**Hand-over after the visit: palletizing robot with conveyor**

The customer supplies builders of packing lines, who fit the set into lines of their own. They want a five-axis palletizing robot arm with its gripper, a pallet conveyor and guarding. They expect to take 200 sets a year. The controller cabinet is theirs.

**Arm**
- 140 kg at the tool face, gripper included, at 2,850 mm reach.
- The waist turns at 120°/s or faster.
- The tool face follows ISO 9409-1-125-6-M10, because builders also own other grippers.
- The arm's mounting face must be 2,650 mm above the floor, level with their mobile service platform. Whatever carries it has 1,350 mm square of floor.

**Loads**
- Rigid packs, 160 to 200 mm wide and up to 75 kg, carried level.
- A pack must stay held if air or current fails.
- Tall packs have to be pushed square against their neighbours.
- Between layers the robot lays a thin sheet flat.

**Pallets**
- 1,000 mm square, 1,000 kg when full, stacked to 2,000 mm above the floor.
- The conveyor is 6 m long and carries pallets at 506 mm, to match its neighbours. Its centre line passes 3.1 m from the arm's waist axis. Neither can move.
- Another maker's wrapper stands over the conveyor, and we supply its frame: posts at 2,280 by 2,880 mm centres, beams' top at 2,820 mm, with a mast in the middle up to 3,700 mm. It must stand a sideways push of 1 kN at the beams.

**Site**
- Dry hall with cardboard dust. Supplies are 400 V three-phase, 24 V and air at 6 bar.
- The guarding continues the builders' 1,800 mm fence line and follows ISO 10218-2 and ISO 13857.
- The floor slab allows 5,000 kg for the whole set.

# The design

**The pallet stands out of reach**

Three cases size this machine: 140 kg at full stretch, the lowest layer on the pallet, and a full pallet of 1,000 kg on the move. The lowest layer is awkward because the mounting face is 2,650 mm up.

The conveyor's centre is 3.1 m from the waist, so the far edge of a pallet on it lies at 3.6 m. An arm that long would carry much more moment for every pack. I keep the arm at its rated reach and bring the pallet to it, on a deck of two driven chains that runs from the conveyor toward the arm.

The shoulder sits 330 mm ahead of the waist and 500 above the base. The lower arm is 1,100 long, the wrist lies 1,300 from the elbow, and the flange 220 further out. With the elbow open to 152°, shoulder and wrist are 2,330 apart, so the reach is 330 + 2,330 + 220 = 2,880 mm.

On the lowest layer the wrist hangs about 1,290 below the shoulder. With the lower arm at its limit of 105° forward, the flange still gets out to 2,440. A photo-eye halts the pallet so that its farthest corner is 2,595 from the waist axis. A pack centred 100 and 150 mm in from that corner lies at 2,425.

To move a pallet sideways off the rollers I consider a turntable. A 1,000 mm pallet needs a circle of 1,414, and the rails are 1,230 apart, so the conveyor would have to be cut. Instead, two chains rise 30 mm between the rollers. The gap between rollers is 36.5 mm and each strand, with rail and idler studs, is 30 wide, which leaves 3.25 on each side. Raised, the chains stand 19 above the rollers and 14 above the rail.

The lift's 200 mm cylinder gives about 17 kN at 6 bar, and pallet and frame ask 10.7. Sliding at a friction of 0.25, a pallet needs 2,450 N, or 70 N m on the 57 mm sprockets. The gear motors give 110.

**Carrying the arm's own weight**

At full stretch the payload alone puts 140 × 9.81 × 2.55 = 3,500 N m on the shoulder. With the links I estimate 9,200. A 35 N m servo through a 159:1 cycloidal reducer at 85% gives 4,700 continuously and 12,250 at peak. I could double the drive, but it would work against dead weight all day. Two nested springs in a swinging can do that work instead. At full stretch they are squeezed about 347 mm at 73 N/mm, which makes 25 kN, and they pull 205 mm from the axis: 5,100 N m. About 4,000 remain for the motor.

The elbow sees 140 × 9.81 × 1.52 = 2,090 N m from the payload and about 3,300 in all, so the same motor and reducer serve there. The waist has a hollow reducer, good for 3,100 N m, behind gears of 23 and 85 teeth. At 140°/s its motor turns at 3,060 rpm, within its 4,000.

**Level for packs, tipped for sheets**

Passive parallel links from the base would keep the flange level for nothing, but they could never tip it. Swung out, the suction frame still stands at 33° to the gripper, so the flange must tip 33° to lay a sheet flat. A fifth servo therefore works the levelling rod. I put it inside the forearm, 900 mm behind the wrist. Motor and reducer weigh about 17 kg, and at the wrist they would add 150 N m to the elbow.

The tilt drive gives 1,000 N m. A payload centred 600 below the flange and tipped by 10° asks about 500. The wrist swings on two taper roller bearings. The flange turns through gears and a hollow reducer, 46:1 in all, with a rotary union for air and signals through the middle.

**Castings, plate and tube**

At 200 a year, sand casting suits the links. Welded boxes would need many pieces and would have to be straightened before machining, and die-casting tools would not pay. The castings have 1.5° of draft and 4 mm of stock on machined faces.

Turret, lower arm, balancer can and crank are ductile iron. The forearm, wrist and wrist lever, which hang furthest out, are A356 aluminium, heat treated to T6. The lower arm is a box of 11 mm walls, about 187 by 232 at the middle. Even if it took the shoulder's whole peak without the bow behind it, it would see about 30 MPa.

The pedestal is two folded halves of 8 mm steel, welded into an eight-sided column 740 across. The shoulder's peak makes less than 10 MPa in it, window included. Its top is faced and drilled after welding, so that the arm sits on one true plane. Conveyor, deck, fence and wrapper frame are sawn sections and laser-cut plate, welded and anchored.

**Holding a pack without air**

The clamp has a 125 mm cylinder, which gives 7 kN. Two pads at a friction of 0.3 hold 4,200 N, and a 75 kg pack weighs 736. A bistable valve and a tank with a non-return inlet keep the jaw shut when air or current fails. The jaws close from 220 to 140 mm. A guided cylinder pushes tall packs home with 630 N, and five suction cups take the sheet. The gripper weighs 57 kg, so 83 remain for the pack.

**Cables, assembly and service**

The cabinet's lines plug into a sealed box on the pedestal. The harness rises through the hollow waist and twists there over more than a metre, so half a turn each way does little harm. It then climbs outside the lower arm in clips. One screened power cable and one encoder cable go to each servo motor.

I build the waist on the bench and lift it onto the pedestal's dowels. The lower arm goes in with its loaded balancer, then the forearm, tilt drive, wrist and rod, then gripper and harness. The shoulder stub is clamped after the shoulder's reducer is in, once its bearing has found the reducer's axis. A jacking thread in the balancer's cover holds the springs for service. Each gear room has a grease nipple and a drain plug.

**Against the brief**

- Payload 140 kg: met by the drives' continuous torque, provided the balancer works. Without it the shoulder is over its rating, though under its peak.
- Reach: met, 2,880 mm.
- Waist speed: met, 140°/s.
- Tool face: met. Screw circle, 80 mm pilot and the rim of 160 follow the standard. A rim of 176 would leave more metal round the reducer's carrier, but a gripper that centres on the rim wouldn't fit. The gauge hole in the rim lies between two screw holes, because in line with one it would break into it.
- Mounting face: met, 2,650 mm. The pedestal's foot is 1,200 across.
- Packs: 160 to 200 mm and 75 kg met. Soft cartons are outside what this clamp can take.
- Hold without air or current: provided for by the valve and tank; to be tested.
- Sheets and squaring: to be tested. The push plate is 15 mm thick and its screw heads are sunk, because on its face they would stand 8 mm proud and touch the pack first.
- Pallets: mass met. A passing pallet clears the lift's end stops by only 10 mm, so the conveyor needs side guides. Full stacks are to be tested: the clamp's cylinder hangs as deep as the jaws, so the stacking pattern must leave it room. At the top of a 2,000 mm stack the folded elbow keeps the flange at least about 1,390 from the waist axis, which is tight at the near corner. The smallest pack, which I take as 160 mm square, needs 1,415 there. With the pallet 100 mm further along the deck it would need 1,327, so the photo-eye halts it short of that. At the farthest corner the flange, on the pack's inner side, then stands at 2,396.
- Conveyor: met, 6 m long, rollers at 506 mm, centre line 3.12 m from the waist axis.
- Wrapper frame: sizes met. A push of 1 kN puts about 10 MPa in the posts, and mild steel yields at 235: met.
- Mass: met, about 4,350 kg.
- Supplies: met. Servos and gear motors take 400 V, valves and sensors 24 V, and the cylinders are sized for 6 bar.
- Dust: seals are provided; to be tested.
- Guarding: missed as it stands. Posts end at 1,810 mm on their feet. The pallet's edge comes within 248 of the mesh, and the controller's safety zone keeps 250. With packs up to 300 mm long, the row along the fence is therefore missed below the fence's top: turned either way, the gripper overhangs the pallet by 231 mm or more and breaks into that zone. Reach over the fence must be judged at each installation. Conformity with both standards is to be tested there. The fence in front of the pallet must move outward until the gripper over the outermost row keeps ISO 13857's distance for reaching over 1,800 mm. The light curtain ends at 1,320 mm and must move out to ISO 13855's distance, which also counts the arm's stopping time, and the safety zone must keep both distances on every side. How far is to be worked out; it costs floor and a step in the builders' line.

Other weak spots remain. The spring maker must confirm the springs' life, and the first castings should be X-rayed. The tilt axis and the open end of the elbow have only the controller's limits; each must get a fixed stop or a safety-rated limit. Where the rod comes down to 15° off the crank's line, the tilt drive's full peak of 2,500 N m would overload the crank's narrow end, so the controller must cap the torque there at the drive's continuous 1,000 N m, which puts about 110 MPa in it.

Some changes aren't in the model that follows yet: the side guides, those stops or limits and the torque cap have to be added, and the fence, the light curtain and the safety zone have to be settled. Nothing is released before that, because someone could be hurt.

design.py (build123d, millimetres) builds the pieces and their assembly, and ends with product, the parts list, where each made piece names the folder of its shop programs. Its other words: bodies: what moves as one, the first standing still; joins: how the copies of a body hold; joints: a tree, each at 0 in the pose drawn; stops: copies that meet at the end of a range; loops: pins that close a linkage; couples: gears, screws, belts and cables; followers: pushed along until they touch; springs: their two ends; order: each copy with the way it comes from, and how far; show: about six seconds of the product at work; stands: false if it is held, hung or bolted down; mounted: what a wall, door or bench holds; pushed: stays until it is moved on; yearly: how many are made in a year; spec: the ratings, loads, sizes and flows of such a product; drives: what moves each axis; tools: tool points with their payload; unit: two parts of one bought reducer or screw; harnesses: wires and cables with their ends, holds and runs, cut to length. Part 1 of 6:

FILE: design.py
"""Five-axis palletizing robot, 140 kg at 2,850 mm, on its pedestal, with gripper, conveyor and guarding.

Each link is drawn about its own joint: X forward along the arm, Y to its left (the near side), Z up.
"""

import math
from collections import defaultdict, namedtuple
from contextlib import contextmanager
from functools import cache

from build123d import *


# ---------------------------------------------------------------- axes and pose
PEDESTAL_H = 2650
SHOULDER = (330, 500)  # forward and up from the middle of the base
LOWER_ARM = 1100
WRIST = (1295, 115)  # from the elbow
FLANGE = (220, -262)  # from the wrist pivot
WAIST_POSE, LEAN = 202, 8
WAIST_ZERO, LEAN_RANGE, OVERRUN = 180, (-50, 105), 3  # the stops lie so many degrees past the controller's limits
LEVER, LEVER_RISE = 445, 25
ROD, ROD_SLOPE, ROD_Y = 900, 2, -252
TRUNNION, CAN_Y = (-570, 610), -40
SPRING_ARM, SPRING_ANGLE = 205, 173  # the balancer's pin on the lower arm


def polar(r, angle, about=(0, 0)):
    return (about[0] + r * math.cos(math.radians(angle)), about[1] + r * math.sin(math.radians(angle)))


LEVER_TIP = polar(LEVER, LEVER_RISE)
TILT = polar(ROD, 180 - ROD_SLOPE, WRIST)
SPRING_PIN = polar(SPRING_ARM, SPRING_ANGLE)
ELBOW = (0, LOWER_ARM)

# ---------------------------------------------------------------- shop standards
DRAFT, STOCK, FACE_CUT, LEAD_IN, PLAY, PRESS = 1.5, 4, 8, 0.8, 0.04, 0.03
PILOT_PLAY = 0.03  # the middle of H7 in the reducers' large pilots
SLOPE = math.tan(math.radians(DRAFT))
PITCH = {3: 0.5, 4: 0.7, 5: 0.8, 6: 1, 8: 1.25, 10: 1.5, 12: 1.75, 16: 2, 20: 2.5, 24: 3, 36: 3}
TAP_DRILL = {3: 2.5, 4: 3.3, 5: 4.2, 6: 5, 8: 6.8, 10: 8.5, 12: 10.2, 16: 14, 20: 17.5, 24: 21, 36: 33}
CLEAR = {3: 3.4, 4: 4.5, 5: 5.5, 6: 6.6, 8: 9, 10: 11, 12: 13.5, 16: 17.5, 20: 22}
HEAD = {3: 5.5, 4: 7, 5: 8.5, 6: 10, 8: 13, 10: 16, 12: 18, 16: 24, 20: 30}  # ISO 4762
HEX_KEY = {3: 2.5, 4: 3, 5: 4, 6: 5, 8: 6, 10: 8, 12: 10, 16: 14, 20: 17}
WASHER = {10: (10.5, 20, 2), 12: (13, 24, 2.5)}  # ISO 7089, 300 HV
WIDE_WASHER = (5.3, 15, 1)  # ISO 7093
DRILL_POINT = 140


# ---------------------------------------------------------------- sketches and features
# A machined place: its plane (z out of the metal), the diameter or the (width, height) that is faced, its bores (diameter, depth), its holes, and the diameter that is open before.
Seat = namedtuple("Seat", "name plane face bores holes cored", defaults=(0, (), (), 0))
# Like holes: "drill", "ream" or "tap", size, depth, places, whether they go through, the depth of a counterbore, and how far under the plane they begin.
Holes = namedtuple("Holes", "kind d depth points through sunk below", defaults=(((0, 0),), False, 0, 0))


def circle_of(count, pcd, start=0, about=(0, 0)):
    return [polar(pcd / 2, start + 360 * k / count, about) for k in range(count)]


def corners_of(w, h, about=(0, 0)):
    return [(about[0] + i * w / 2, about[1] + j * h / 2) for i, j in ((-1, -1), (1, -1), (1, 1), (-1, 1))]


def oblong(x0, y0, x1, y1, r=0):
    return [(x0, y0, r), (x1, y0, r), (x1, y1, r), (x0, y1, r)]


def far(y, at=(0, 0)):
    """A face that looks to -Y, about the point (x, z)."""
    return Plane((at[0], y, at[1]), (1, 0, 0), (0, -1, 0))


def near(y, at=(0, 0)):
    """A face that looks to +Y, about the point (x, z)."""
    return Plane((at[0], y, at[1]), (1, 0, 0), (0, 1, 0))


def top(z, at=(0, 0)):
    return Plane((*at, z), (1, 0, 0), (0, 0, 1))


def under(z, at=(0, 0)):
    return Plane((*at, z), (1, 0, 0), (0, 0, -1))


def front(x, at=(0, 0)):
    """A face that looks to +X, about the point (y, z)."""
    return Plane((x, *at), (0, 1, 0), (1, 0, 0))


def back(x, at=(0, 0)):
    return Plane((x, *at), (0, -1, 0), (-1, 0, 0))


def outline(corners, plane=Plane.XY):
    """A sketch through corners (x, y) or (x, y, radius)."""
    if sum(a[0] * b[1] - a[1] * b[0] for a, b in zip(corners, [*corners[1:], corners[0]])) < 0:
        corners = corners[::-1]
    points, turns = [Vector(c[0], c[1]) for c in corners], []
    for k, corner in enumerate(corners):
        p, r = points[k], corner[2] if len(corner) > 2 else 0
        a, b = (points[k - 1] - p).normalized(), (points[(k + 1) % len(points)] - p).normalized()
        half = math.radians(a.get_angle(b)) / 2
        turns.append((p + a * (r / math.tan(half)), p + (a + b).normalized() * (r / math.sin(half) - r), p + b * (r / math.tan(half))) if r else (p,))
    with BuildSketch(plane, mode=Mode.PRIVATE) as sketch:
        with BuildLine():
            for before, turn in zip(turns[-1:] + turns, turns):
                if (before[-1] - turn[0]).length > 1e-6:
                    Line(before[-1], turn[0])
                if len(turn) > 1:
                    ThreePointArc(*turn)
        make_face()
    return sketch.sketch


def discs(d, points=((0, 0),), plane=Plane.XY, bore=0):
    """A sketch of circles or rings."""
    with BuildSketch(plane, mode=Mode.PRIVATE) as sketch:
        with Locations(*points):
            Circle(d / 2)
            if bore:
                Circle(bore / 2, mode=Mode.SUBTRACT)
    return sketch.sketch


def turned(profile, plane=Plane.XY, mode=Mode.ADD):
    """Revolves the corners (radius, height) about the plane's normal."""
    revolve(outline(profile, Plane(plane.origin, plane.x_dir, -plane.y_dir)), Axis(plane.origin, plane.z_dir), mode=mode)


def boss(plane, d, depth, proud=STOCK, mode=Mode.ADD):
    """A drafted cast boss that stands proud of its machined face."""
    turned([(0, -depth), (d / 2 + 2 * SLOPE * (depth + proud), -depth), (d / 2, proud, 3), (0, proud)], plane, mode)


def slab(corners, y0, y1, edge=0):
    """A cast plate with the side view (x, z, radius): widest at y0, drafted toward y1, and rounded there."""
    plane, flip = (near(y0), -1) if y1 > y0 else (far(y0), 1)
    with BuildPart(mode=Mode.PRIVATE) as plate:
        extrude(outline([(x, flip * z, r) for x, z, r in corners], plane), abs(y1 - y0), taper=DRAFT)
        if edge:
            fillet(plate.faces().sort_by(Axis(plane.origin, plane.z_dir))[-1].edges(), edge)
    return plate.part


def evened(rows, count=15):
    """Rows at even steps, on curves that pass through the given ones and never overshoot them."""
    rates = [[(v - u) / (b[0] - a[0]) for u, v in zip(a, b)] for a, b in zip(rows, rows[1:])]
    slopes = [rates[0], *([2 * p * q / (p + q) if p * q > 0 else 0 for p, q in zip(a, b)] for a, b in zip(rates, rates[1:])), rates[-1]]
    out = []
    for i in range(count):
        s = rows[0][0] + (rows[-1][0] - rows[0][0]) * i / (count - 1)
        k = max(j for j in range(len(rows) - 1) if rows[j][0] <= s)
        h = rows[k + 1][0] - rows[k][0]
        t = (s - rows[k][0]) / h
        out.append([(1 + 2 * t) * (1 - t) ** 2 * a + t * (1 - t) ** 2 * h * p + t * t * (3 - 2 * t) * b + t * t * (t - 1) * h * q for a, b, p, q in zip(rows[k], rows[k + 1], slopes[k], slopes[k + 1])])
    return out


def sections(rows, along, wall=0):
    """Sketches for a loft along "X" or "Z" through rows (place, low, high, far y, near y, radius at low, radius at high), drafted from the parting at y = 0."""
    out = []
    for k, (s, low, high, y0, y1, r0, r1) in enumerate(even := evened(rows)):
        s += wall * (1 - 2 * k / (len(even) - 1))
        low, high, y0, y1, r0, r1 = low + wall, high - wall, y0 + wall, y1 - wall, max(r0 - wall, 6), max(r1 - wall, 6)
        corners = [(low, 0), (low - y0 * SLOPE, y0, r0), (high + y0 * SLOPE, y0, r1), (high, 0), (high - y1 * SLOPE, y1, r1), (low + y1 * SLOPE, y1, r0)]
        out.append(outline(corners, top(s) if along == "Z" else Plane((s, 0, 0), (0, 0, 1), (-1, 0, 0))).face())
    return out


def drilled(holes):
    """Diameter and full depth of the drill that opens these holes."""
    if holes.kind == "tap":
        return TAP_DRILL[holes.d], holes.depth + (0 if holes.through else 3 * PITCH[holes.d])
    if holes.kind == "ream":
        return holes.d - 0.3, holes.depth + (0 if holes.through else 2)
    return holes.d, holes.depth


def drill_point(d):
    return d / 2 / math.tan(math.radians(DRILL_POINT / 2))


def counterbore(d):
    return next(HEAD[m] for m in CLEAR if CLEAR[m] == d) // 1 + 2


def cutter(profile):
    with BuildPart(mode=Mode.PRIVATE) as room:
        turned(profile)
    return room.part


def machine(*seats):
    """Cuts the faces, the bores with their lead-ins, and the holes of these seats."""
    faces, bores, drillings = [], [], []
    for seat in seats:
        if seat.face:
            with BuildPart(mode=Mode.PRIVATE) as skim:
                extrude(outline(corners_of(*seat.face)) if isinstance(seat.face, tuple) else discs(seat.face), FACE_CUT)
            faces.append(seat.plane * skim.part)
        wall, mouth = [], 0
        for d, depth in seat.bores:
            wall += [(d / 2 + LEAD_IN, -mouth), (d / 2, -mouth - LEAD_IN), (d / 2, -depth)]
            mouth = depth
        if wall:
            bores.append(seat.plane * cutter([(0, 0), *wall, (0, -mouth)]))
        for holes in seat.holes:
            d, depth = drilled(holes)
            wall = [(counterbore(d) / 2, 0), (counterbore(d) / 2, -holes.sunk), (d / 2, -holes.sunk)] if holes.sunk else [(holes.d / 2, 0)]
            wall += [(holes.d / 2, -holes.depth)] + ([(d / 2, -holes.depth), (d / 2, -depth)] if depth > holes.depth else [])
            hole = cutter([(0, 0), *wall, (0, -depth - (0 if holes.through else drill_point(d)))])
            drillings += [seat.plane * Pos(x, y, -holes.below) * hole for x, y in holes.points]
    add(faces + bores + drillings, mode=Mode.SUBTRACT)


def stepped(outside, inside=(), edge=LEAD_IN):
    """The profile of a turned piece from z = 0, by steps (diameter, up to z), with a chamfer on every outer corner."""
    def side(steps):
        return [(d / 2, z) for (d, end), start in zip(steps, [0, *(z for _, z in steps)]) for z in (start, end)]

    corners, profile = side(outside) + side(inside or [(0, outside[-1][1])])[::-1], []
    for k, corner in enumerate(corners):
        p = Vector(corner)
        a, b = Vector(corners[k - 1]) - p, Vector(corners[(k + 1) % len(corners)]) - p
        if corner[0] and b.cross(a).Z > 0:
            profile += [tuple(p + way.normalized() * edge)[:2] for way in (a, b)]
        else:
            profile.append(corner)
    return profile


def tooth_gaps(module, count):
    """A sketch of the gaps of an involute wheel of 20 degrees, with a tooth on +X."""
    pitch, pressure = module * count / 2, math.radians(20)
    base, root, tip = pitch * math.cos(pressure), pitch - 1.25 * module, pitch + module

    def flank(r, way):
        angle = math.acos(min(base / r, 1))
        tooth = (math.pi * module / 2 - BACKLASH) / (2 * pitch) + math.tan(pressure) - pressure - math.tan(angle) + angle
        return polar(r, way * (180 / count - math.degrees(tooth)))

    foot = max(base, root)
    with BuildSketch(mode=Mode.PRIVATE) as gap:
        with BuildLine():
            for way in (-1, 1):
                Spline(*[flank(r, way) for r in (foot, (foot + pitch) / 2, pitch, tip, tip + 0.3)])
                if foot > root:
                    Line(flank(root, way), flank(foot, way))
            for r in (root, tip + 0.3):
                ThreePointArc(flank(r, -1), (r, 0), flank(r, 1))
        make_face()
    return Sketch([Rot(0, 0, 360 * (k + 0.5) / count) * gap.face() for k in range(count)])


# A flat of sheet metal: its corners, its holes (diameter, places), its cut-outs, and the flaps on its edges.
Panel = namedtuple("Panel", "corners holes cutouts flaps", defaults=((), (), ()))
# A flap: the middle of its edge, the heading of its y in the flat, the width and angle of the bend, and its own panel.
Flap = namedtuple("Flap", "at heading width angle panel")
Sheet = namedtuple("Sheet", "thickness panel radius", defaults=(0,))


def flap(at, heading, width, angle, length, holes=(), cutouts=(), flaps=()):
    return Flap(at, heading, width, angle, Panel(oblong(-width / 2, 0, width / 2, length), holes, cutouts, flaps))


def panel_sketch(panel):
    with BuildSketch(mode=Mode.PRIVATE) as sketch:
        add(outline(panel.corners))
        for d, points in panel.holes:
            add(discs(d, points), mode=Mode.SUBTRACT)
        for cutout in panel.cutouts:
            add(outline(cutout), mode=Mode.SUBTRACT)
    return sketch.sketch


def folded(sheet, place=Location()):
    """Adds a panel, and then the bend and the panel of each of its flaps."""
    extrude(place * panel_sketch(sheet.panel), sheet.thickness, dir=Plane(place).z_dir)
    for at, heading, width, angle, panel in sheet.panel.flaps:
        edge = place * Pos(*at) * Rot(0, 0, heading - 90)
        centre = Pos(0, 0, sheet.thickness + sheet.radius if angle > 0 else -sheet.radius)
        hinge = Plane(edge * centre)
        revolve(edge * outline(oblong(-width / 2, 0, width / 2, sheet.thickness), Plane.XZ), Axis(hinge.origin, hinge.x_dir * math.copysign(1, angle)), abs(angle))
        folded(sheet._replace(panel=panel), edge * centre * Rot(angle, 0, 0) * centre.inverse())


def octagon(across, corner, r=0):
    a, b = across / 2, across / 2 - corner
    return [(x, y, r) for x, y in ((a, -b), (a, b), (b, a), (-b, a), (-a, b), (-a, -b), (-b, -a), (b, -a))]


def mirrored(points):
    """The same places, seen from the mating face."""
    return [(x, -y) for x, y in points]


# ---------------------------------------------------------------- motors and reducers
Motor = namedtuple("Motor", "square flange corner body length cap cap_length spigot pcd m shaft shoulder shaft_length key end_m socket")
BIG = Motor(174, 18, 228, 168, 265, 110, 45, 114.3, 200, 12, 35, 15, 55, (10, 20.5), 10, 40)
SMALL = Motor(110, 12, 150, 100, 175, 80, 40, 95, 130, 8, 19, 8, 40, (6, 12), 6, 23)  # spigot 95, 4 x M8 on 130
SPIGOT_LENGTH, SOCKET_LENGTH = 4, 22

# Along z from the output face. bolts: count, circle, thread of the case; groups: screws in each of three groups, circle, degrees apart, thread of the carrier.
Reducer = namedtuple("Reducer", "carrier case flange length nose seat back bolts groups head_seat bore sun cranks pins ratio")
WAIST_RV = Reducer(370, 420, 480, 110, 10, 56, 96, (18, 450, 12), (4, 300, 14, 16), 92, 140, 136, 224, 36, 35.5)
MAIN_RV = Reducer(250, 284, 336, 115, 10, 62, 97, (16, 310, 12), (4, 200, 17, 16), 92, 60, 32, 128, 52, 159)
TILT_RV = Reducer(130, 160, 200, 62, 7, 38, 58, (10, 182, 8), (3, 100, 21, 10), 0, 34, 16, 66, 60, 185)
FLANGE_RV = Reducer(150, 180, 222, 66, 7, 26, 46, (6, 202, 10), (2, 118, 30, 8), 0, 72, 70, 100, 28, 28)
CORD, LIP, LIP_GRIP = 2, (5, 5), 0.6  # O-rings on the faces; height and width of the output seals; how far a shaft spreads a lip
RECESS = 6  # how deep a carrier sits in what it turns
FACE_RING = {WAIST_RV: 340, MAIN_RV: 230, TILT_RV: 50, FLANGE_RV: 80}  # what the O-ring in a carrier's face encloses
SEAL_PRESS = 0.3  # DIN 3760

# Module, pinion, wheel, the wheel's width and bore, the sleeve's end, and the wheel's screws (circle, thread, length, recess).
Stage = namedtuple("Stage", "module pinion wheel width bore sleeve screws")
WAIST_GEARS = Stage(3, 23, 85, 28, 96, 123, (116, 8, 25, 9))
FLANGE_GEARS = Stage(2, 44, 72, 18, 44, 74, (57, 5, 16, 6))
BACKLASH, WHEEL_PILOT = 0.12, 4


def motor_bolts(motor):
    return circle_of(4, motor.pcd, 45)


def case_bolts(rv):
    return circle_of(*rv.bolts[:2])


def carrier_bolts(rv):
    count, pcd, apart, _ = rv.groups
    return [polar(pcd / 2, middle + apart * (k - (count - 1) / 2)) for middle in (60, 180, 300) for k in range(count)]


def centres(stage):
    return stage.module * (stage.pinion + stage.wheel) / 2


def pinion_blank(stage, motor):
    width = motor.shaft_length - motor.shoulder + 0.5
    return stepped([(stage.module * (stage.pinion + 2), width)], [(motor.shaft, width)])


def wheel_blank(stage, rv, stock=0):
    return stepped([(stage.module * (stage.wheel + 2), stage.width)], [(rv.sun - stock, WHEEL_PILOT), (stage.bore, stage.width - stage.screws[3]), (rv.sun, stage.width)])


def wheel_seat(stage):
    pcd, m, _, sunk = stage.screws
    return Seat("screws to the sleeve", top(stage.width - sunk), holes=[Holes("drill", CLEAR[m], stage.width - sunk - WHEEL_PILOT, circle_of(6, pcd), True)])


def pad(name, plane, m=8, depth=16):
    return Seat(name, plane, holes=[Holes("tap", m, depth)])


def zero_hole(plane, depth, through=True):
    """With its axis at zero, a gauge pin of 8 joins this hole to its mate in the next link."""
    return Seat("mastering hole", plane, holes=[Holes("ream", 8, depth, through=through)])


def rim_hole(r, z, about=(0, 0)):
    """A mastering hole in a round side, turned by 30 degrees so that it lies between two screw holes."""
    return zero_hole(Plane((*polar(r, 30, about), z), (0, 0, 1), (*polar(1, 30), 0)), 10, False)


def clamping(plane, points, depth):
    # Holes by which a casting is screwed to the machine's table; they stay as drains
    return Seat("clamping holes", plane, holes=[Holes("drill", 6.6, depth, points, True)])


BIG_CAP, SMALL_CAP = stepped([(44, 4)], [(11, 4)], 0.5), stepped([(28, 4)], [(6.6, 4)], 0.5)

# ---------------------------------------------------------------- base
BASE_ACROSS, BASE_CORNER, BASE_T, NECK_D, NECK_H = 790, 110, 42, 490, 85
GEAR_ROOM, ROOM_FLOOR = 408, 22
BASE_BOLTS = corners_of(540, 640) + corners_of(640, 540)
BASE_FEET = corners_of(590, 590)
BASE_DOWELS = BASE_FEET[::2]
# The turret's pin pushes the dog to one end of its slot or the other, so that the waist stops just past a whole turn.
STOP_R, STOP_Z, STOP_PIN_D, DOG_D, DOG_HEAD, DOG_LENGTH = 305, BASE_T + 2, 50, 40, (68, 14), 100
DOG_TRAVEL = round((STOP_PIN_D + DOG_D) / 2 + STOP_R * math.sin(math.radians(OVERRUN)))
STOP_BLOCK, STOP_BLOCK_T, STOP_BOLTS = oblong(-130, -39, 130, 39, 6), 45, corners_of(220, 36)
DOG_SLOTS = [(DOG_D + 0.4, STOP_BLOCK_T + 1), (DOG_HEAD[0] + 1, DOG_HEAD[1] + 0.2)]  # width, depth
STOP_BLOCK_SEAT = Seat("screws", top(STOP_BLOCK_T), holes=[Holes("drill", CLEAR[16], STOP_BLOCK_T, STOP_BOLTS, True)])
STOP_DOG = stepped([DOG_HEAD, (DOG_D, DOG_LENGTH)])
STOP_PIN_LENGTH, STOP_PIN_SUNK, STOP_PIN_RECESS = 120, 25, 30
STOP_PIN = stepped([(STOP_PIN_D - PLAY, STOP_PIN_LENGTH)], [(26, STOP_PIN_RECESS), (CLEAR[16], STOP_PIN_LENGTH)])
WAIST_MOTOR = (0, -centres(WAIST_GEARS))
WAIST_FACE = NECK_H + WAIST_RV.back
PIPE_D, PIPE_BOLTS = 90, circle_of(4, 108, 45)
BASE_GREASE = [(-150, -60), (150, -60)]
BASE_SEATS = [
    Seat("pipe seat", under(0), 138, [(PIPE_D + 4 * CORD, 0.8 * CORD), (PIPE_D, ROOM_FLOOR + 1)], [
        Holes("drill", CLEAR[12], NECK_H, case_bolts(WAIST_RV), True, 14), Holes("tap", 6, 12, PIPE_BOLTS), Holes("tap", 6, ROOM_FLOOR, BASE_GREASE, True)], PIPE_D - 12),
    Seat("motor seat", under(0, WAIST_MOTOR), 240, [(BIG.spigot, 6), (80, ROOM_FLOOR + 1)], [Holes("tap", 12, 20, motor_bolts(BIG))], 68),
    *[Seat("foot", under(0, at), 122) for at in BASE_FEET],
    Seat("reducer seat", top(NECK_H), NECK_D + 6, [(WAIST_RV.case + PILOT_PLAY, 16)], cored=GEAR_ROOM),
    Seat("foot bolts", top(BASE_T), holes=[Holes("drill", CLEAR[20], BASE_T, BASE_BOLTS, True, 2), Holes("ream", 16, BASE_T, BASE_DOWELS, True)]),
    Seat("stop pad", Plane((-STOP_R, 0, STOP_Z), (0, 1, 0), (0, 0, 1)), (276, 80), holes=[Holes("tap", 16, 29, STOP_BOLTS)])]
WAIST_MARK, SHOULDER_MARK, ELBOW_MARK, WRIST_MARK = (-250, 150), 95, -186, 56
BASE_ZEROS = [zero_hole(top(BASE_T, (-WAIST_MARK[0], -WAIST_MARK[1])), 20, False)]
BASE_RELIEF, BASE_CLAMPS = 3, [clamping(top(BASE_T), circle_of(4, 660, 45), BASE_T)]
CABLE_PIPE = stepped([(124, 8), (PIPE_D - PLAY, 206)], [(78, 206)], 1.5)
PIPE_SEAT = Seat("flange holes", under(0), holes=[Holes("drill", CLEAR[6], 8, PIPE_BOLTS, True)])

# ---------------------------------------------------------------- turret
HULL = [(-410, 285, 385, -190, 190, 40, 40), (-350, 245, 405, -250, 245, 60, 60), (-230, 205, 430, -280, 275, 65, 110), (10, 186, 445, -295, 290, 65, 140),
        (240, 190, 420, -280, 275, 70, 110), (390, 212, 375, -250, 245, 65, 60), (455, 245, 345, -190, 190, 40, 40)]
HULL_WALL, FLOOR_D, FLOOR_TOP, SKIRT_D = 16, 430, 220, 620
CHEEK = [(380, 330, 10), (455, 500, 150), (405, 615, 110), (110, 675, 300), (-355, 748, 150), (-645, 655, 55), (-635, 545, 55), (-370, 385, 150), (-330, 330, 10)]
CHEEK_WINDOW = [(-70, 645, 20), (-340, 680, 20), (-342, 555, 20), (-75, 475, 20)]
PIN_WINDOW = oblong(60, 475, 165, 620, 40)
CABLE_WINDOW = [(70, 300, 30), (165, 285, 30), (240, 405, 30), (140, 430, 30)]
TROUGH = [(-800, 340, 10), (-300, 340, 20), (-270, 300, 20), (700, 300, 10), (700, 860, 10), (-800, 860, 10)]
NEAR_CHEEK, FAR_CHEEK, NEAR_SEAT, FAR_SEAT = (210, 232), (-215, -237), 243, -250
SHOULDER_FACE, ELBOW_FACE = -130, -160  # the carriers' faces
DISH_D, DISH_DEPTH, DISH_WALL = 510, 125, 42
STUB_D, TRUNNION_D = 60, 50
STUB_FLOAT = 1  # the stub finds the reducer's axis in its bearing, and is then clamped there
STUB_BOLTS, TRUNNION_BOLTS = circle_of(4, 88, 45), circle_of(4, 72, 45)
TURRET_CLIP, TURRET_CLIP_Y, HULL_CLIP, HULL_CLIP_Y = (208, 480), 260, (110, 305), -302
BRACKET_BOLTS = [(-85, -18), (-85, 18)]
TURRET_SEATS = [
    Seat("waist carrier seat", under(WAIST_FACE - RECESS), FLOOR_D + 12, [(WAIST_RV.carrier + PILOT_PLAY, RECESS), (110, RECESS + 12)], [Holes("tap", 16, 21, carrier_bolts(WAIST_RV), below=RECESS)], 98),
    Seat("shoulder reducer seat", far(SHOULDER_FACE - MAIN_RV.seat, SHOULDER), MAIN_RV.flange + 8, [(MAIN_RV.case + PILOT_PLAY, DISH_WALL + 1)], [Holes("tap", 12, DISH_WALL, case_bolts(MAIN_RV), True)], MAIN_RV.case - 12),
    Seat("far trunnion", far(FAR_SEAT, TRUNNION), 116, [(TRUNNION_D, 47)], [Holes("tap", 8, 18, TRUNNION_BOLTS)], 40),
    Seat("shoulder stub", near(NEAR_SEAT, SHOULDER), 156, [(STUB_D + STUB_FLOAT, 38)], [Holes("tap", 10, 23, STUB_BOLTS)], 50),
    Seat("near trunnion", near(NEAR_SEAT, TRUNNION), 116, [(TRUNNION_D, 47)], [Holes("tap", 8, 18, TRUNNION_BOLTS)], 40),
    pad("clip pad", near(TURRET_CLIP_Y, TURRET_CLIP)),
    pad("far clip pad", far(HULL_CLIP_Y, HULL_CLIP)),
    Seat("clip bracket", top(FLOOR_TOP), holes=[Holes("tap", 8, 15, BRACKET_BOLTS)]),
    Seat("stop pin", under(205, (-STOP_R, 0)), 92, [(STOP_PIN_D, STOP_PIN_SUNK)], [Holes("tap", 16, 25, through=True, below=STOP_PIN_SUNK)])]
# A rib under the hub carries two buffers: one meets a lug of the lower arm, the other a pad on its front
ELBOW_BUFFER, SHOULDER_BUFFER = (40, 20, 10), (75, 25, 12)  # diameter, height, thread
ARM_STOPS = [Plane((-205, 0, -40), (0, 1, 0), (-50, 0, -142)), front(124, (0, 150))]
BUFFER_SEATS = [pad("buffer pad", Plane(Pos(SHOULDER[0], 0, SHOULDER[1]) * Rot(0, lean + math.copysign(OVERRUN, lean), 0) * face.offset(SHOULDER_BUFFER[1]).reverse().location), 12, 28)
                for lean, face in zip(LEAN_RANGE, ARM_STOPS)]
BUFFER_RIB, BUFFER_RIB_T = [(200, 200, 0), (300, 207, 0), (390, 222, 0), (446, 256, 0), (446, 294, 0), (392, 312, 0), (335, 250, 30), (284, 296, 0), (232, 262, 0)], 26
TURRET_ZEROS = [zero_hole(under(WAIST_FACE + 20, WAIST_MARK), 40), zero_hole(near(NEAR_CHEEK[1], (SHOULDER[0], SHOULDER[1] + SHOULDER_MARK)), 22)]
REST_PADS, REST_Z = [(-337, 220), (-337, -225), (SHOULDER[0], -225)], 757  # it stands on these in the machine
CHEEK_HOLES = [(0, 650), (0, 490), (-420, 690), (-420, 490)]
TURRET_CLAMPS = [clamping(under(WAIST_FACE), corners_of(480, 200) + corners_of(580, 200), 70), clamping(far(FAR_CHEEK[1]), CHEEK_HOLES, 22), clamping(near(NEAR_CHEEK[1]), mirrored(CHEEK_HOLES), 22)]

PLATE_T, PLATE_GREASE = 50, [(0, 118), (0, -118)]
PLATE_SEATS = [
    Seat("reducer pilot", under(0), 0, [(MAIN_RV.case, 20), (BIG.spigot, PLATE_T + 1)]),
    Seat("motor side", top(PLATE_T), holes=[
        Holes("drill", CLEAR[12], PLATE_T, case_bolts(MAIN_RV), True), Holes("tap", 12, 20, motor_bolts(BIG)), Holes("tap", 6, PLATE_T - 20, PLATE_GREASE, True)])]

# ---------------------------------------------------------------- lower arm
ARM = [(30, -125, 130, -116, 118, 35, 35), (220, -100, 108, -116, 118, 35, 35), (500, -85, 102, -114, 118, 35, 35), (720, -88, 125, -114, 118, 35, 35),
       (900, -95, 152, -116, 118, 35, 35), (1070, -115, 135, -116, 118, 35, 35)]
ARM_WALL, HUB_D, HUB_FLANGE_D, HUB_END, HUB_NEAR, HEAD_NEAR = 11, 306, 330, 32, 198, 134
BOW = [(-60, 40, 10), (-316, 150, 70), (-314, 640, 900), (-298, 1105, 30), (115, 1105, 24), (115, 1025, 24), (-190, 1025, 50), (-192, 640, 900), (-150, 260, 150), (0, 120, 20)]
BOW_HEAD_Z, BOW_HEAD_RIB = (1036, 1094), -95  # the hollow in the bow's head, and the rib that ends its open part
BOW_POCKET = [(-125, 84, 10), (-301, 162, 55), (-300, 640, 900), (-286, BOW_HEAD_Z[1], 20), (BOW_HEAD_RIB, BOW_HEAD_Z[1], 8), (BOW_HEAD_RIB, BOW_HEAD_Z[0], 8), (-203, BOW_HEAD_Z[0], 60),
              (-206, 640, 900), (-162, 255, 160), (-43, 145, 8), (-95, 127, 100)]  # it runs on to the walls of both hubs
BOW_HEAD_POCKETS = [oblong(rib + ARM_WALL, BOW_HEAD_Z[0], end, BOW_HEAD_Z[1], 8) for rib, end in ((BOW_HEAD_RIB, 0), (0, 103))]  # cored from inside the elbow's hub
WEB = [(-40, 110, 10), (-200, 180, 10), (-215, 640, 500), (-210, 865, 10), (-40, 840, 10)]
WEB_SLOT = oblong(-138, 480, -88, 620, 24)
BOW_Y, WEB_Y = (112, 194), (113, 125)
BOW_HOLES, BOW_HOLE_D = [(-268, 420), (-250, 985)], 40
FRONT_HOLES, FRONT_HOLE = [350, 520, 690], (100, 46)
HUB_HOLES, HUB_HOLE = [(-25, 20), (-70, LOWER_ARM + 10)], (110, 66)  # (y, z)
LUG = [(-120, -70, 10), (-262, -20, 45), (-252, 80, 45), (-90, 120, 10)]
LUG_T, LUG_GAP, SPRING_PIN_D = 26, 56, 35  # the rod end floats on its pin, so the lugs stay as cast
LUG_SEAT = CAN_Y - LUG_GAP / 2 - LUG_T - 2
SPRING_PIN_BOLTS = circle_of(3, 54, 60)
GUARD_Y, GUARD_BOLTS = 200, [(-245, 1068), (-90, 1068), (75, 1068)]
POST_AT, ARM_CLIP, ARM_PAD_Y, HEAD_CLIP, HEAD_CLIP_Y = (55, 400), (-15, 790), 124, (-245, 1050), 106
BUFFER_X, BUFFER_Z = 156, 890


def hub_seat(name, face, at):
    return Seat(name, far(face - RECESS, at), HUB_FLANGE_D + 4, [(MAIN_RV.carrier + PILOT_PLAY, RECESS)], [Holes("tap", 16, 21, carrier_bolts(MAIN_RV), below=RECESS)], 150)


ARM_SEATS = [
    hub_seat("shoulder carrier seat", SHOULDER_FACE, (0, 0)),
    hub_seat("elbow carrier seat", ELBOW_FACE, ELBOW),
    Seat("balancer pin", far(LUG_SEAT, SPRING_PIN), 76, [(SPRING_PIN_D, 2 * LUG_T + LUG_GAP + 3)], [Holes("tap", 6, 13, SPRING_PIN_BOLTS)], 28),
    pad("clip pad behind the elbow", far(HEAD_CLIP_Y, HEAD_CLIP)),
    Seat("stub bearing", near(HUB_NEAR), 140, [(90 - PRESS, 22)], cored=78),
    *[pad("guard pad", near(GUARD_Y, at)) for at in GUARD_BOLTS],
    pad("post pad", near(ARM_PAD_Y, POST_AT), 12, 20),
    pad("clip pad", near(ARM_PAD_Y, ARM_CLIP)),
    pad("buffer pad", front(BUFFER_X, (0, BUFFER_Z)), 10, 25)]
ARM_CLAMPS = [clamping(near(WEB_Y[1]), mirrored([(-130, 290), (-145, 800)]), 12), clamping(near(118), [(20, -230), (20, -900)], 12), clamping(far(-117), [(20, 230), (20, 900)], 14)]
ARM_ZEROS = [zero_hole(near(HUB_NEAR, (0, SHOULDER_MARK)), 20), zero_hole(far(-118, (0, LOWER_ARM + ELBOW_MARK)), 16)]
SHOULDER_STUB = stepped([(115, 14), (STUB_D - PLAY, 14 + NEAR_SEAT - HUB_NEAR + 1), (50 - 0.02, 14 + NEAR_SEAT - HUB_NEAR + 23)])  # the inner ring floats; the reducer locates the arm
STUB_SEAT = Seat("head", under(0), holes=[Holes("drill", CLEAR[10], 14, STUB_BOLTS, True, 8)])
SPRING_PIN_BLANK = stepped([(68, 6), (SPRING_PIN_D - 0.02, 6 + 2 * LUG_T + LUG_GAP + 2)])
SPRING_PIN_SEAT = Seat("head", under(0), holes=[Holes("drill", CLEAR[6], 6, SPRING_PIN_BOLTS, True)])
POST_D, POST_LENGTH = 28, TURRET_CLIP_Y - ARM_PAD_Y
POST_SEATS = [Seat("foot", under(0), holes=[Holes("tap", 12, 20)]), Seat("head", top(POST_LENGTH), holes=[Holes("tap", 8, 16)])]
GUARD_TOP, GUARD_FOOT, GUARD_FRONT, GUARD_REAR = 1110, 935, 215, -302
GUARD = Sheet(3, Panel(
    [(GUARD_REAR, GUARD_FOOT + 10, 20), (GUARD_FRONT, GUARD_FOOT), (GUARD_FRONT, GUARD_TOP), (GUARD_REAR, GUARD_TOP)], [(CLEAR[8], GUARD_BOLTS), (BOW_HOLE_D, BOW_HOLES[1:])], flaps=[
        Flap(((GUARD_REAR + GUARD_FRONT) / 2, GUARD_TOP), 90, GUARD_FRONT - GUARD_REAR, 25, Panel([((GUARD_REAR - GUARD_FRONT) / 2, 0), ((GUARD_FRONT - GUARD_REAR) / 2, 0), (232, 160, 40), (20, 190, 200), (-130, 130, 200)])),
        Flap((GUARD_FRONT, (GUARD_FOOT + GUARD_TOP) / 2), 0, GUARD_TOP - GUARD_FOOT, 90, Panel([(-87.5, 0), (87.5, 0), (60, 68, 20), (-87.5, 68, 10)]))]), 4)

# ---------------------------------------------------------------- balancer, along X from its trunnions
CAN_D, CAN_BORE, CAN_REAR, CAN_FLOOR, CAN_NOSE, CAN_RIM = 286, 264, -332, 420, 470, 296
PISTON_X, PISTON_T, PULL_ROD_D = -290, 20, 45
ROD_END, ROD_END_RING, ROD_END_SHANK, EYE_NECK = (82, 21), (47, 25), (36, 140), 85  # ISO 12240-4, bore 35: head, inner ring, shank M36x3
SPIGOTS, SPIGOT_H = (194, 142), 8  # two steps on the floor and on the piston centre each spring at both ends
GUIDE_TUBE_D, GUIDE_TUBE_LENGTH, ROD_BUSH = 60, 200, (PULL_ROD_D, 50, 40)
NOSE_T = CAN_NOSE - CAN_FLOOR + 2 * SPIGOT_H
CAN_BOLTS = circle_of(12, 281)
FAR_BOSS, NEAR_BOSS = 160, 220  # each bush lies close to its cheek, so that both cheeks give alike
CAN_BUSH, BUSH_COLLAR = (40, 44, 26), (53, 2)  # ISO 3547, flanged; the collars hold the cheeks apart
BUSH_DEPTH = CAN_BUSH[2] - BUSH_COLLAR[1]
BOSS_FOOT, BOSS_HOLLOW_D, BOSS_HOLLOW_Y = 120, 52, NEAR_BOSS - BUSH_DEPTH - 8
CAN_SEATS = [
    Seat("cover face", back(CAN_REAR), CAN_RIM + 8, [(CAN_BORE + 4, 6)], [Holes("tap", 6, 14, CAN_BOLTS)], CAN_BORE),
    Seat("guide tube", front(CAN_NOSE), 100, [(GUIDE_TUBE_D, NOSE_T + 1)], cored=50),
    Seat("far trunnion bush", far(-FAR_BOSS), 96, [(CAN_BUSH[1], BUSH_DEPTH)]),
    Seat("near trunnion bush", near(NEAR_BOSS), 96, [(CAN_BUSH[1], BUSH_DEPTH)])]
CAN_CLAMPS = [clamping(front(CAN_FLOOR + 26), circle_of(8, 176, 22.5), 26 + SPIGOT_H)]
CAN_COVER = [(0, 22), (70, 22), (110, 6), (114, 0), (133, 0), (CAN_BORE / 2 + 1.9, 0.9), (CAN_BORE / 2 + 1.9, 4), (147, 4), (CAN_RIM / 2, 5), (CAN_RIM / 2, 11), (147, 12), (132, 12), (76, 40), (0, 40)]
CAN_COVER_SEATS = [Seat("rim", top(12), holes=[Holes("drill", CLEAR[6], 8, CAN_BOLTS, True)]), Seat("jacking thread", top(40), holes=[Holes("tap", 20, 18, through=True)])]
GUIDE_TUBE = stepped([(72, 5), (GUIDE_TUBE_D + 2 * PRESS, 5 + NOSE_T), (GUIDE_TUBE_D - 4, GUIDE_TUBE_LENGTH)],
                     [ROD_BUSH[1:], (PULL_ROD_D + 2, GUIDE_TUBE_LENGTH - ROD_BUSH[2]), (ROD_BUSH[1], GUIDE_TUBE_LENGTH)])
PISTON = stepped([(250, PISTON_T), (SPIGOTS[0], PISTON_T + SPIGOT_H), (SPIGOTS[1], PISTON_T + 2 * SPIGOT_H)], [(CLEAR[20], PISTON_T), (PULL_ROD_D + 0.1, PISTON_T + 2 * SPIGOT_H)])
# Together 73 N/mm, from 12.5 to 33 kN. Free, they are 4 and 5.3 mean diameters long, so neither buckles.
Coil = namedtuple("Coil", "outside wire coils front rear preload hand")
OUTER_SPRING, INNER_SPRING = Coil(252, 28, 11, CAN_FLOOR, PISTON_X, 175, "right"), Coil(184, 20, 15, CAN_FLOOR - SPIGOT_H, PISTON_X + SPIGOT_H, 170, "left")
SPRINGS = {"Outer spring": OUTER_SPRING, "Inner spring": INNER_SPRING}
PIN_IN_TURRET = polar(SPRING_ARM, SPRING_ANGLE - LEAN, SHOULDER)
PIN_REACH = math.dist(PIN_IN_TURRET, TRUNNION)
PULL_ROD = PIN_REACH - EYE_NECK - PISTON_X
PULL_ROD_SEATS = [Seat("piston end", under(0), holes=[Holes("tap", 20, 38)]), Seat("eye end", top(PULL_ROD), holes=[Holes("tap", ROD_END_SHANK[0], ROD_END_SHANK[1] - EYE_NECK + 7)])]
TRUNNION_SEAT = Seat("head", under(0), holes=[Holes("drill", CLEAR[8], 12, TRUNNION_BOLTS, True, 7)])


def trunnion_blank(seat_y, can_boss):
    shank = 12 + abs(seat_y - CAN_Y) - can_boss - BUSH_COLLAR[1] - 0.3
    return stepped([(94, 12), (TRUNNION_D - PLAY, shank), (CAN_BUSH[0] - 0.06, shank + CAN_BUSH[2] - 1)])


# ---------------------------------------------------------------- forearm
FORE = [(-10, 120, 205, -232, 50, 30, 30), (120, 72, 236, -238, 92, 35, 40), (250, 58, 245, -232, 100, 35, 40), (400, 50, 243, -205, 100, 35, 40), (600, 48, 224, -186, 98, 45, 40),
        (820, 38, 203, -120, 96, 42, 35), (1050, 28, 188, -100, 100, 30, 30), (1180, 32, 184, -108, 108, 25, 25), (1295, 46, 182, -108, 108, 20, 20)]
FORE_WALL, HUB_ROOM_D, HUB_ROOM_Y = 10, 364, -172
FORK_SWELL = (6, 12, 12)  # the wall thickens inward toward the fork
FORE_CORE = FORE[:-3] + [(x, low + more, high - more, y0 + more, y1 - more, *radii) for more, (x, low, high, y0, y1, *radii) in zip(FORK_SWELL, FORE[-3:])]
GUSSET = [(-20, 170, 20), (-20, -200, 20), (150, -235, 200), (672, 98, 16), (640, 170, 16)]
GUSSET_POCKET = [(235, 20, 14), (215, -150, 14), (470, 15, 8)]
GUSSET_Y, DRUM_D, DRUM_DEPTH = (-174, -206), 440, 105
FORK_D, FORK_OUT, FORK_IN, FORK_ROOT, AXLE_D = 156, 115, 81, 125, 60
AXLE_BOLTS = circle_of(4, 88, 45)
TILT_SEAT, TILT_BORE = -212, 162
TILT_COLLAR_D, TILT_COLLAR_Y = 248, -198  # joins the sunk boss to the wall all round
HATCH_AT, HATCH_Z, HATCH, HATCH_OPENING = (590, -30), 256, (250, 170), (200, 120)
HATCH_BOLTS = corners_of(226, 146)
FORE_CLIP, FORE_CLIP_Z, INNER_CLIP, INNER_CLIP_Z = (150, 5), 245, (660, 5), 74
DRUM_CLIP, DRUM_CLIP_Z = (125, -165), 242
FORE_SEATS = [
    Seat("elbow reducer seat", far(ELBOW_FACE - MAIN_RV.seat), MAIN_RV.flange + 8, [(MAIN_RV.case + PILOT_PLAY, DISH_WALL + 1)], [Holes("tap", 12, DISH_WALL, case_bolts(MAIN_RV), True)], MAIN_RV.case - 12),
    Seat("tilt drive seat", far(TILT_SEAT, TILT), 216, [(TILT_BORE + PILOT_PLAY, 41)], [Holes("tap", 8, 28, case_bolts(TILT_RV))], TILT_BORE - 10),
    Seat("far ear", far(-FORK_OUT, WRIST), 136, [(AXLE_D, FORK_OUT - FORK_IN + 1)]),
    Seat("near ear", near(FORK_OUT, WRIST), 136, [(AXLE_D, FORK_OUT - FORK_IN + 1)], [Holes("tap", 8, 20, AXLE_BOLTS)]),
    Seat("hatch rim", top(HATCH_Z, HATCH_AT), holes=[Holes("tap", 6, 13, HATCH_BOLTS)]),
    pad("clip pad", top(FORE_CLIP_Z, FORE_CLIP)),
    pad("far clip pad", top(DRUM_CLIP_Z, DRUM_CLIP)),
    Seat("inner clip", under(38, INNER_CLIP), holes=[Holes("tap", 8, INNER_CLIP_Z - 38, through=True)])]
FORE_CLAMPS = [clamping(far(GUSSET_Y[0] - 14), [(250, -80), (380, -10)], 14), clamping(far(-102), [(1080, 108)], 22), clamping(near(102), [(1080, -108)], 22)]
FORE_ZEROS = [zero_hole(far(ELBOW_FACE - MAIN_RV.seat - STOCK, (0, ELBOW_MARK)), 54), zero_hole(far(-FORK_OUT, (WRIST[0], WRIST[1] + WRIST_MARK)), FORK_OUT - FORK_IN)]
HATCH_SLOT, TRIM_WALL, TRIM_LIP, TRIM_END = [(-125, 55, 3), (20, 55, 21), (20, 11, 21), (-125, 11, 3)], 1.5, 4, -76
HATCH_COVER = Sheet(2, Panel([(x, y, 12) for x, y in corners_of(*HATCH)] + HATCH_SLOT, [(CLEAR[6], HATCH_BOLTS)]))

# ---------------------------------------------------------------- tilt drive, crank and rod
ADAPTER_FLANGE, ADAPTER_T = 10, 28
TILT_ADAPTER = stepped([(TILT_RV.flange, ADAPTER_FLANGE), (TILT_BORE - PLAY, ADAPTER_T)], [(TILT_RV.case, 5), (SMALL.spigot, ADAPTER_T)])
ADAPTER_SEATS = [
    Seat("flange", under(0), holes=[Holes("drill", CLEAR[8], ADAPTER_FLANGE, case_bolts(TILT_RV), True)]),
    Seat("motor side", top(ADAPTER_T), holes=[Holes("tap", 8, 15, motor_bolts(SMALL))]),
    pad("grease drain", near(TILT_RV.flange / 2, (0, ADAPTER_FLANGE / 2)), 6, 21)]
TILT_FACE = TILT_SEAT - ADAPTER_FLANGE - TILT_RV.back
CRANK_IN, CRANK_OUT, CRANK_Y = TILT_FACE + RECESS, TILT_FACE - 22, (TILT_FACE + 1, TILT_FACE - 17)
CRANK = [(0, -68, 10), (LEVER, -26, 10), (LEVER, 26, 10), (0, 68, 10)]
ROD_PIN_D, EYE_D, EYE_T, EYE_TAIL, TUBE_D, TUBE_WALL = 30, 88, 40, 60, 33.7, 4
EYE_BEARING, EYE_LIP = (30, 62, 23.8), 6  # 3206-2RS
EYE_GAP = ROD_Y - EYE_T / 2 - CRANK_IN
EYE_BOLTS = circle_of(4, 75, 45)
EYE = [(-EYE_D / 2, -EYE_D / 2, EYE_D / 2), (18, -EYE_D / 2, 30), (EYE_TAIL, -23, 3), (EYE_TAIL, 23, 3), (18, EYE_D / 2, 30), (-EYE_D / 2, EYE_D / 2, EYE_D / 2)]
EYE_SEATS = [Seat("bearing seat", top(EYE_T), 0, [(EYE_BEARING[1] - PRESS, EYE_T - EYE_LIP), (56, EYE_T + 1)], [Holes("tap", 5, 10, EYE_BOLTS)])]
EYE_CAP = stepped([(86, 4), (EYE_BEARING[1] - 0.1, 4 + EYE_T - EYE_LIP - EYE_BEARING[2])], [(0, 4), (55, 4 + EYE_T - EYE_LIP - EYE_BEARING[2])], 0.5)
EYE_CAP_SEAT = Seat("rim", under(0), holes=[Holes("drill", CLEAR[5], 4, EYE_BOLTS, True)])
EYE_SPACER = stepped([(46, EYE_LIP), (38, EYE_GAP + EYE_LIP)], [(ROD_PIN_D + 0.2, EYE_GAP + EYE_LIP)], 0.5)
PIN_GRIP = EYE_GAP + EYE_LIP + EYE_BEARING[2]
ROD_PIN = stepped([(38, 4), (ROD_PIN_D - 0.02, 4 + PIN_GRIP + 9)], [(20, 13), (CLEAR[12], 4 + PIN_GRIP + 9)], 0.5)


def rod_pin_seat(plane, metal):
    return Seat("rod pin", plane, 76, [(ROD_PIN_D, 10)], [Holes("tap", 12, metal - 10, through=True, below=10)])


CRANK_SEATS = [
    Seat("carrier seat", near(CRANK_IN), 166, [(TILT_RV.carrier, RECESS), (24, RECESS + 5)], [Holes("drill", CLEAR[10], 22, carrier_bolts(TILT_RV), True, below=RECESS)]),
    rod_pin_seat(near(CRANK_IN, (LEVER, 0)), CRANK_IN - CRANK_OUT),
    Seat("screw face and grease port", far(CRANK_OUT), 166, holes=[Holes("tap", 6, 17, through=True)]),
    Seat("boss", far(CRANK_OUT, (LEVER, 0)), 76)]
CRANK_CLAMPS = [clamping(far(CRANK_Y[1]), [(120, 30), (120, -30), (370, 0)], 18)]

# ---------------------------------------------------------------- wrist
WRIST_HUB_D, WRIST_HUB_Y, WRIST_D, WRIST_TOP, WRIST_FAR = 136, (-76, 40), 256, -134, -182
FLANGE_T, FLANGE_D = 20, 160
FLANGE_FACE = FLANGE[1] + FLANGE_T
WRIST_FOOT = FLANGE_FACE + FLANGE_RV.back
FLANGE_AXIS, FLANGE_MOTOR = (FLANGE[0], 0), (FLANGE[0], -centres(FLANGE_GEARS))
WRIST_BLOCK = oblong(100, -194, 340, -128.5, 14)
TONGUE, TONGUE_Y = [(-35, -45, 12), (95, -188, 30), (135, -180, 12), (150, -50, 30), (40, 45, 12)], (-56, 32)
TONGUE_POCKET, BLOCK_POCKET = [(32, -82, 6), (62, -120, 10), (122, -120, 10), (133, -56, 14), (84, -14, 6)], [(52, -142, 8), (106, -142, 8), (106, -56, 6), (52, -106, 8)]
WRIST_CLIP = (118, -60)
TAPER, SEAL_T, BEARING_DEPTH = (50, 90, 21.75), 8, 32  # 30210
LEVER_BOLTS, LEVER_DOWELS, LEVER_LINE = corners_of(136, 28), [(-98, 0), (98, 0)], -162
LEVER_SUNK = 4  # of the spot faces for the washers
UNION_BOLTS = circle_of(4, 84, 45)
WRIST_GREASE = [(-20, 64), (20, 64)]
WRIST_SEATS = [
    Seat("reducer seat", under(WRIST_FOOT, FLANGE_AXIS), 240, [(FLANGE_RV.case, 21)], [Holes("tap", 10, 33, case_bolts(FLANGE_RV))], 168),
    Seat("motor seat", top(WRIST_TOP, FLANGE_MOTOR), 156, [(SMALL.spigot, 43), (36, 53)], [Holes("tap", 8, 16, motor_bolts(SMALL))]),
    Seat("union seat", top(WRIST_TOP, FLANGE_AXIS), 104, [(46, 14)], [Holes("tap", 5, 8.5, UNION_BOLTS)], 36),
    *[Seat("grease port", top(WRIST_TOP, (FLANGE[0] + x, y)), 24, holes=[Holes("tap", 6, 14, through=True)]) for x, y in WRIST_GREASE],
    Seat("lever face", far(WRIST_FAR, (FLANGE[0], LEVER_LINE)), (250, 76), holes=[Holes("tap", 12, 30, LEVER_BOLTS), Holes("ream", 16, 25, LEVER_DOWELS)]),
    Seat("far bearing", far(WRIST_HUB_Y[0]), 140, [(TAPER[1] - PRESS, BEARING_DEPTH)], cored=80),
    Seat("near bearing", near(WRIST_HUB_Y[1]), 140, [(TAPER[1] - PRESS, BEARING_DEPTH)], cored=80),
    pad("clip pad", near(WRIST_HUB_Y[1] + 8, WRIST_CLIP))]
WRIST_ZEROS = [zero_hole(far(WRIST_HUB_Y[0], (0, WRIST_MARK)), 12, False), rim_hole(WRIST_D / 2, -170, FLANGE_AXIS)]
WRIST_CLAMPS = [clamping(top(WRIST_BLOCK[2][1], FLANGE_AXIS), corners_of(190, 46, (0, -107)), 28)]
LEVER_PLATE = [(85, -194, 20), (352, -194, 20), (372, 0, 300), (478, 205, 40), (400, 245, 40), (75, 45, 60)]
LEVER_WINDOW = [(135, -95, 15), (300, -95, 15), (312, 15, 100), (362, 150, 12), (130, 10, 20)]

LEVER_OUT, LEVER_SEAT = WRIST_FAR - 30, ROD_Y + EYE_T / 2 + EYE_GAP
LEVER_SEATS = [
    Seat("foot", near(WRIST_FAR, (FLANGE[0], LEVER_LINE)), (256, 66), holes=[Holes("ream", 16, 30, LEVER_DOWELS, True)]),
    *[Seat("foot screw", far(LEVER_OUT + LEVER_SUNK, (FLANGE[0] + x, LEVER_LINE + z)), 26, holes=[Holes("drill", CLEAR[12], 30 - LEVER_SUNK, through=True)]) for x, z in LEVER_BOLTS],
    rod_pin_seat(far(LEVER_SEAT, LEVER_TIP), WRIST_FAR - 2 - LEVER_SEAT)]
LEVER_CLAMPS = [clamping(far(LEVER_OUT), [(105, -70), (330, -70), (250, 115)], 28)]
CONE_BACKS = (WRIST_HUB_Y[0] + BEARING_DEPTH - TAPER[2], WRIST_HUB_Y[1] - BEARING_DEPTH + TAPER[2])
AXLE_LENGTH = 12 + FORK_OUT - CONE_BACKS[0] + 25
WRIST_AXLE = stepped([(115, 12), (AXLE_D - PLAY, 12 + FORK_OUT - CONE_BACKS[1]), (TAPER[0] - 0.02, AXLE_LENGTH)])
AXLE_SEATS = [Seat("head", under(0), holes=[Holes("drill", CLEAR[8], 12, AXLE_BOLTS, True, 7)]), Seat("end", top(AXLE_LENGTH), holes=[Holes("tap", 16, 32)])]
AXLE_CAP_LENGTH = FORK_OUT + CONE_BACKS[0] + 2
AXLE_CAP = stepped([(AXLE_D - PLAY, AXLE_CAP_LENGTH)], [(CLEAR[16], AXLE_CAP_LENGTH - 27), (TAPER[0], AXLE_CAP_LENGTH)])
CONE_SPACER_LENGTH = CONE_BACKS[1] - CONE_BACKS[0] - 40
CONE_SPACER = stepped([(58, CONE_SPACER_LENGTH)], [(TAPER[0] + 0.2, CONE_SPACER_LENGTH)], 0.5)
TOOL_BOLTS, TOOL_DOWEL, TOOL_PILOT = circle_of(6, 125), [polar(62.5, 30)], 80  # ISO 9409-1-125-6-M10
STEM_D, STEM_SUNK, STEM_BOLTS = 40, 6, circle_of(2, 30, 90)
TOOL_FLANGE = stepped([(FLANGE_D, FLANGE_T + RECESS)], [(TOOL_PILOT, 8), (22, FLANGE_T - STEM_SUNK), (STEM_D, FLANGE_T), (FLANGE_RV.carrier, FLANGE_T + RECESS)])
TOOL_SEAT = Seat("tool face", under(0), holes=[
    Holes("drill", CLEAR[8], FLANGE_T, carrier_bolts(FLANGE_RV), True, 9), Holes("tap", 10, FLANGE_T, TOOL_BOLTS, True), Holes("ream", 10, FLANGE_T, TOOL_DOWEL, True),
    Holes("drill", CLEAR[4], FLANGE_T - STEM_SUNK - 8, STEM_BOLTS, True, below=8)])
TOOL_ZERO = rim_hole(FLANGE_D / 2, FLANGE_T / 2)  # a forked gauge joins it to the hole in the wrist's nose

# ---------------------------------------------------------------- cable clips
TRUNK_D, ARM_D, FORE_D, BRANCH_D, CLIP_WALL, CLIP_TAB = 36, 30, 24, 20, 3, 2.5


def clip_reach(d):
    """From a clip's screw to the middle of its bundle, sideways and up."""
    return d / 2 + CLIP_WALL + 10, d / 2 + CLIP_WALL


BRACKET_EDGE = -clip_reach(TRUNK_D)[1] - 20
CLIP_BRACKET = Sheet(8, Panel([(-102, -42, 8), (BRACKET_EDGE, -42), (BRACKET_EDGE, 42), (-102, 42, 8)], [(CLEAR[8], BRACKET_BOLTS)], flaps=[flap((BRACKET_EDGE, 0), 0, 84, 90, 30)]), 12)
BRACKET_SEAT = Seat("clip screw", front(-clip_reach(TRUNK_D)[1], (-clip_reach(TRUNK_D)[0], 32)), holes=[Holes("tap", 8, CLIP_BRACKET.thickness, through=True)])

# ---------------------------------------------------------------- gripper, from the tool face: X to the right, Y away
GRIP_HALF, GRIP_T, GRIP_TOP_T, BLOCK_T = 72, 12, 25, 20
SPIDER_PIVOT, SPIDER_TILT, SPIDER_SWING, SPIDER_DROP, SPIDER_AHEAD, SPIDER_LEVER = (-290, -480), 33, 57, 180, 40, 150
SPIDER_PIN = polar(SPIDER_LEVER, 90 + SPIDER_SWING / 2, SPIDER_PIVOT)
SWING_TRUNNION, EAR_GAP = (-118, SPIDER_PIN[1]), 26
PUSHER_Z, PUSHER_END, PUSHER_STROKE, PUSHER_BOLTS = -462, 508, 200, [(-40, -487), (230, -487)]
JAW_X, JAW_OPEN, MOUNT_X, JAW_STROKE, CLAMP_Z, GUIDES, GUIDE_D = 5, 255, 280, 80, -835, [(-30, -782), (30, -782)], 16
BLOCK_BOLTS = [-718, -752]
TANK_AT, TANK_D = (108, -648), 110
TOP_BOLTS, VALVE_BOLTS = [(x, -14.5) for x in (-115, -70, 0, 85)], [(72, -110), (72, -260)]
TANK_PORTS = circle_of(2, 64, about=TANK_AT)
WEB_X, WEB_T, WEB_BOLTS = -155, 15, {"Upper web": (-60, -100, -240, -275), "Lower web": (-420, -465, -510)}
FRAME_BOLTS = TOP_BOLTS + PUSHER_BOLTS + [TANK_AT] + [(x + BLOCK_T / 2, z) for x in (JAW_X, MOUNT_X) for z in BLOCK_BOLTS] + [(WEB_X + WEB_T / 2, z) for row in WEB_BOLTS.values() for z in row]
GRIP_FRAME = Sheet(GRIP_T, Panel(
    [(-142, 0, 10), (112, 0, 10), (104, -285, 14), (-85, -285, 12), (-85, -470, 12), (345, -470, 14), (345, -570, 14), (280, -585, 12), (280, -680, 12), (312, -695, 10), (312, -772, 12), (-8, -772, 25), (-348, -505, 42), (-215, -250, 60)],
    [(CLEAR[8], FRAME_BOLTS + VALVE_BOLTS), (CLEAR[10], [SPIDER_PIVOT]), (20, TANK_PORTS), (22.6, [SWING_TRUNNION])],
    [[(42, -55, 8), (45, -252, 10), (-85, -252, 8)], [(-118, -42, 10), (-20, -42, 8), (-135, -225, 10), (-178, -225, 8)], [(-195, -290, 10), (-164, -290, 10), (-164, -474, 10), (-255, -425, 14)],
     [(-225, -530, 8), (30, -530, 12), (30, -560, 10), (5, -705, 10)], [(170, -595, 12), (245, -595, 12), (245, -720, 12), (170, -720, 12)], oblong(70, -555, 310, -515, 14)]))
FRAME_SEAT = Seat("trunnion", top(GRIP_T), holes=[Holes("ream", 23, GRIP_T, [SWING_TRUNNION], True)])
GRIP_TOP = oblong(-140, -GRIP_HALF, 135, GRIP_HALF, 4)
GRIP_TOP_SEATS = [
    Seat("tool face", top(0), 0, [(TOOL_PILOT, 6), (52, GRIP_TOP_T + 1)], [Holes("drill", CLEAR[10], GRIP_TOP_T, TOOL_BOLTS, True), Holes("ream", 10, 10, mirrored(TOOL_DOWEL))]),
    Seat("near edge", far(-GRIP_HALF), holes=[Holes("tap", 8, 15, TOP_BOLTS)]),
    Seat("far edge", near(GRIP_HALF), holes=[Holes("tap", 8, 15, mirrored(TOP_BOLTS))])]
PILOT_RING = stepped([(TOOL_PILOT - PLAY, 13.5)], [(64, 13.5)])
CLAMP_BOLTS = corners_of(110, 110, (0, CLAMP_Z))  # ISO 21287, bore 125


def edge_seats(heights, thickness):
    """Of a piece between the frames, which is drawn flat: x across the gripper, y up."""
    return [Seat("edge", side(GRIP_HALF * way), holes=[Holes("tap", 8, 15, [(z * way, thickness / 2) for z in heights])]) for side, way in ((front, 1), (back, -1))]


def block_seats(*holes):
    return [Seat("face", top(BLOCK_T), holes=[Holes("drill", CLEAR[8], BLOCK_T, GUIDES, True, 9), *holes]), *edge_seats(BLOCK_BOLTS, BLOCK_T)]


def cross_web(heights):
    high, low = heights[0] + 12, heights[-1] - 12
    count = (high - low) // 110
    return Sheet(WEB_T, Panel(oblong(-GRIP_HALF, low, GRIP_HALF, high, 3), [(70, [(0, low + (high - low) * (k + 0.5) / count) for k in range(count)])]))


FIXED_JAW, CLAMP_MOUNT, MOVING_JAW = oblong(-GRIP_HALF, -900, GRIP_HALF, -702, 6), oblong(-GRIP_HALF, -906, GRIP_HALF, -702, 6), oblong(-68, -900, 68, -762, 6)
FIXED_JAW_SEATS = block_seats()
CLAMP_MOUNT_SEATS = block_seats(Holes("tap", 10, BLOCK_T, CLAMP_BOLTS, True), Holes("drill", 27, BLOCK_T, [(0, CLAMP_Z)], True))
MOVING_JAW_SEATS = [Seat("face", top(BLOCK_T), holes=[Holes("ream", GUIDE_D + 2, BLOCK_T, GUIDES, True), Holes("drill", CLEAR[12], BLOCK_T, [(0, CLAMP_Z)], True, 13)])]
GUIDE_LENGTH = MOUNT_X - JAW_X - BLOCK_T
GUIDE_SEATS = [Seat("end", plane, holes=[Holes("tap", 8, 18)]) for plane in (under(0), top(GUIDE_LENGTH))]
JAW_PAD = Sheet(5, Panel(oblong(-66, -898, 66, -800, 6)))
PUSH_BOLTS = [(-45, PUSHER_Z), (45, PUSHER_Z)]
PUSH_PLATE = Sheet(WEB_T, Panel(oblong(-66, PUSHER_Z - 35, 66, PUSHER_Z + 65, 8)))
PUSH_SEAT = Seat("sunk screws", top(PUSH_PLATE.thickness), holes=[Holes("drill", CLEAR[8], PUSH_PLATE.thickness, PUSH_BOLTS, True, 9)])
CUPS, EJECTOR_BOLTS = [(-290, -100), (-290, 100), (0, -390), (0, 390), (345, 0)], [(-185, 0), (-115, 0)]
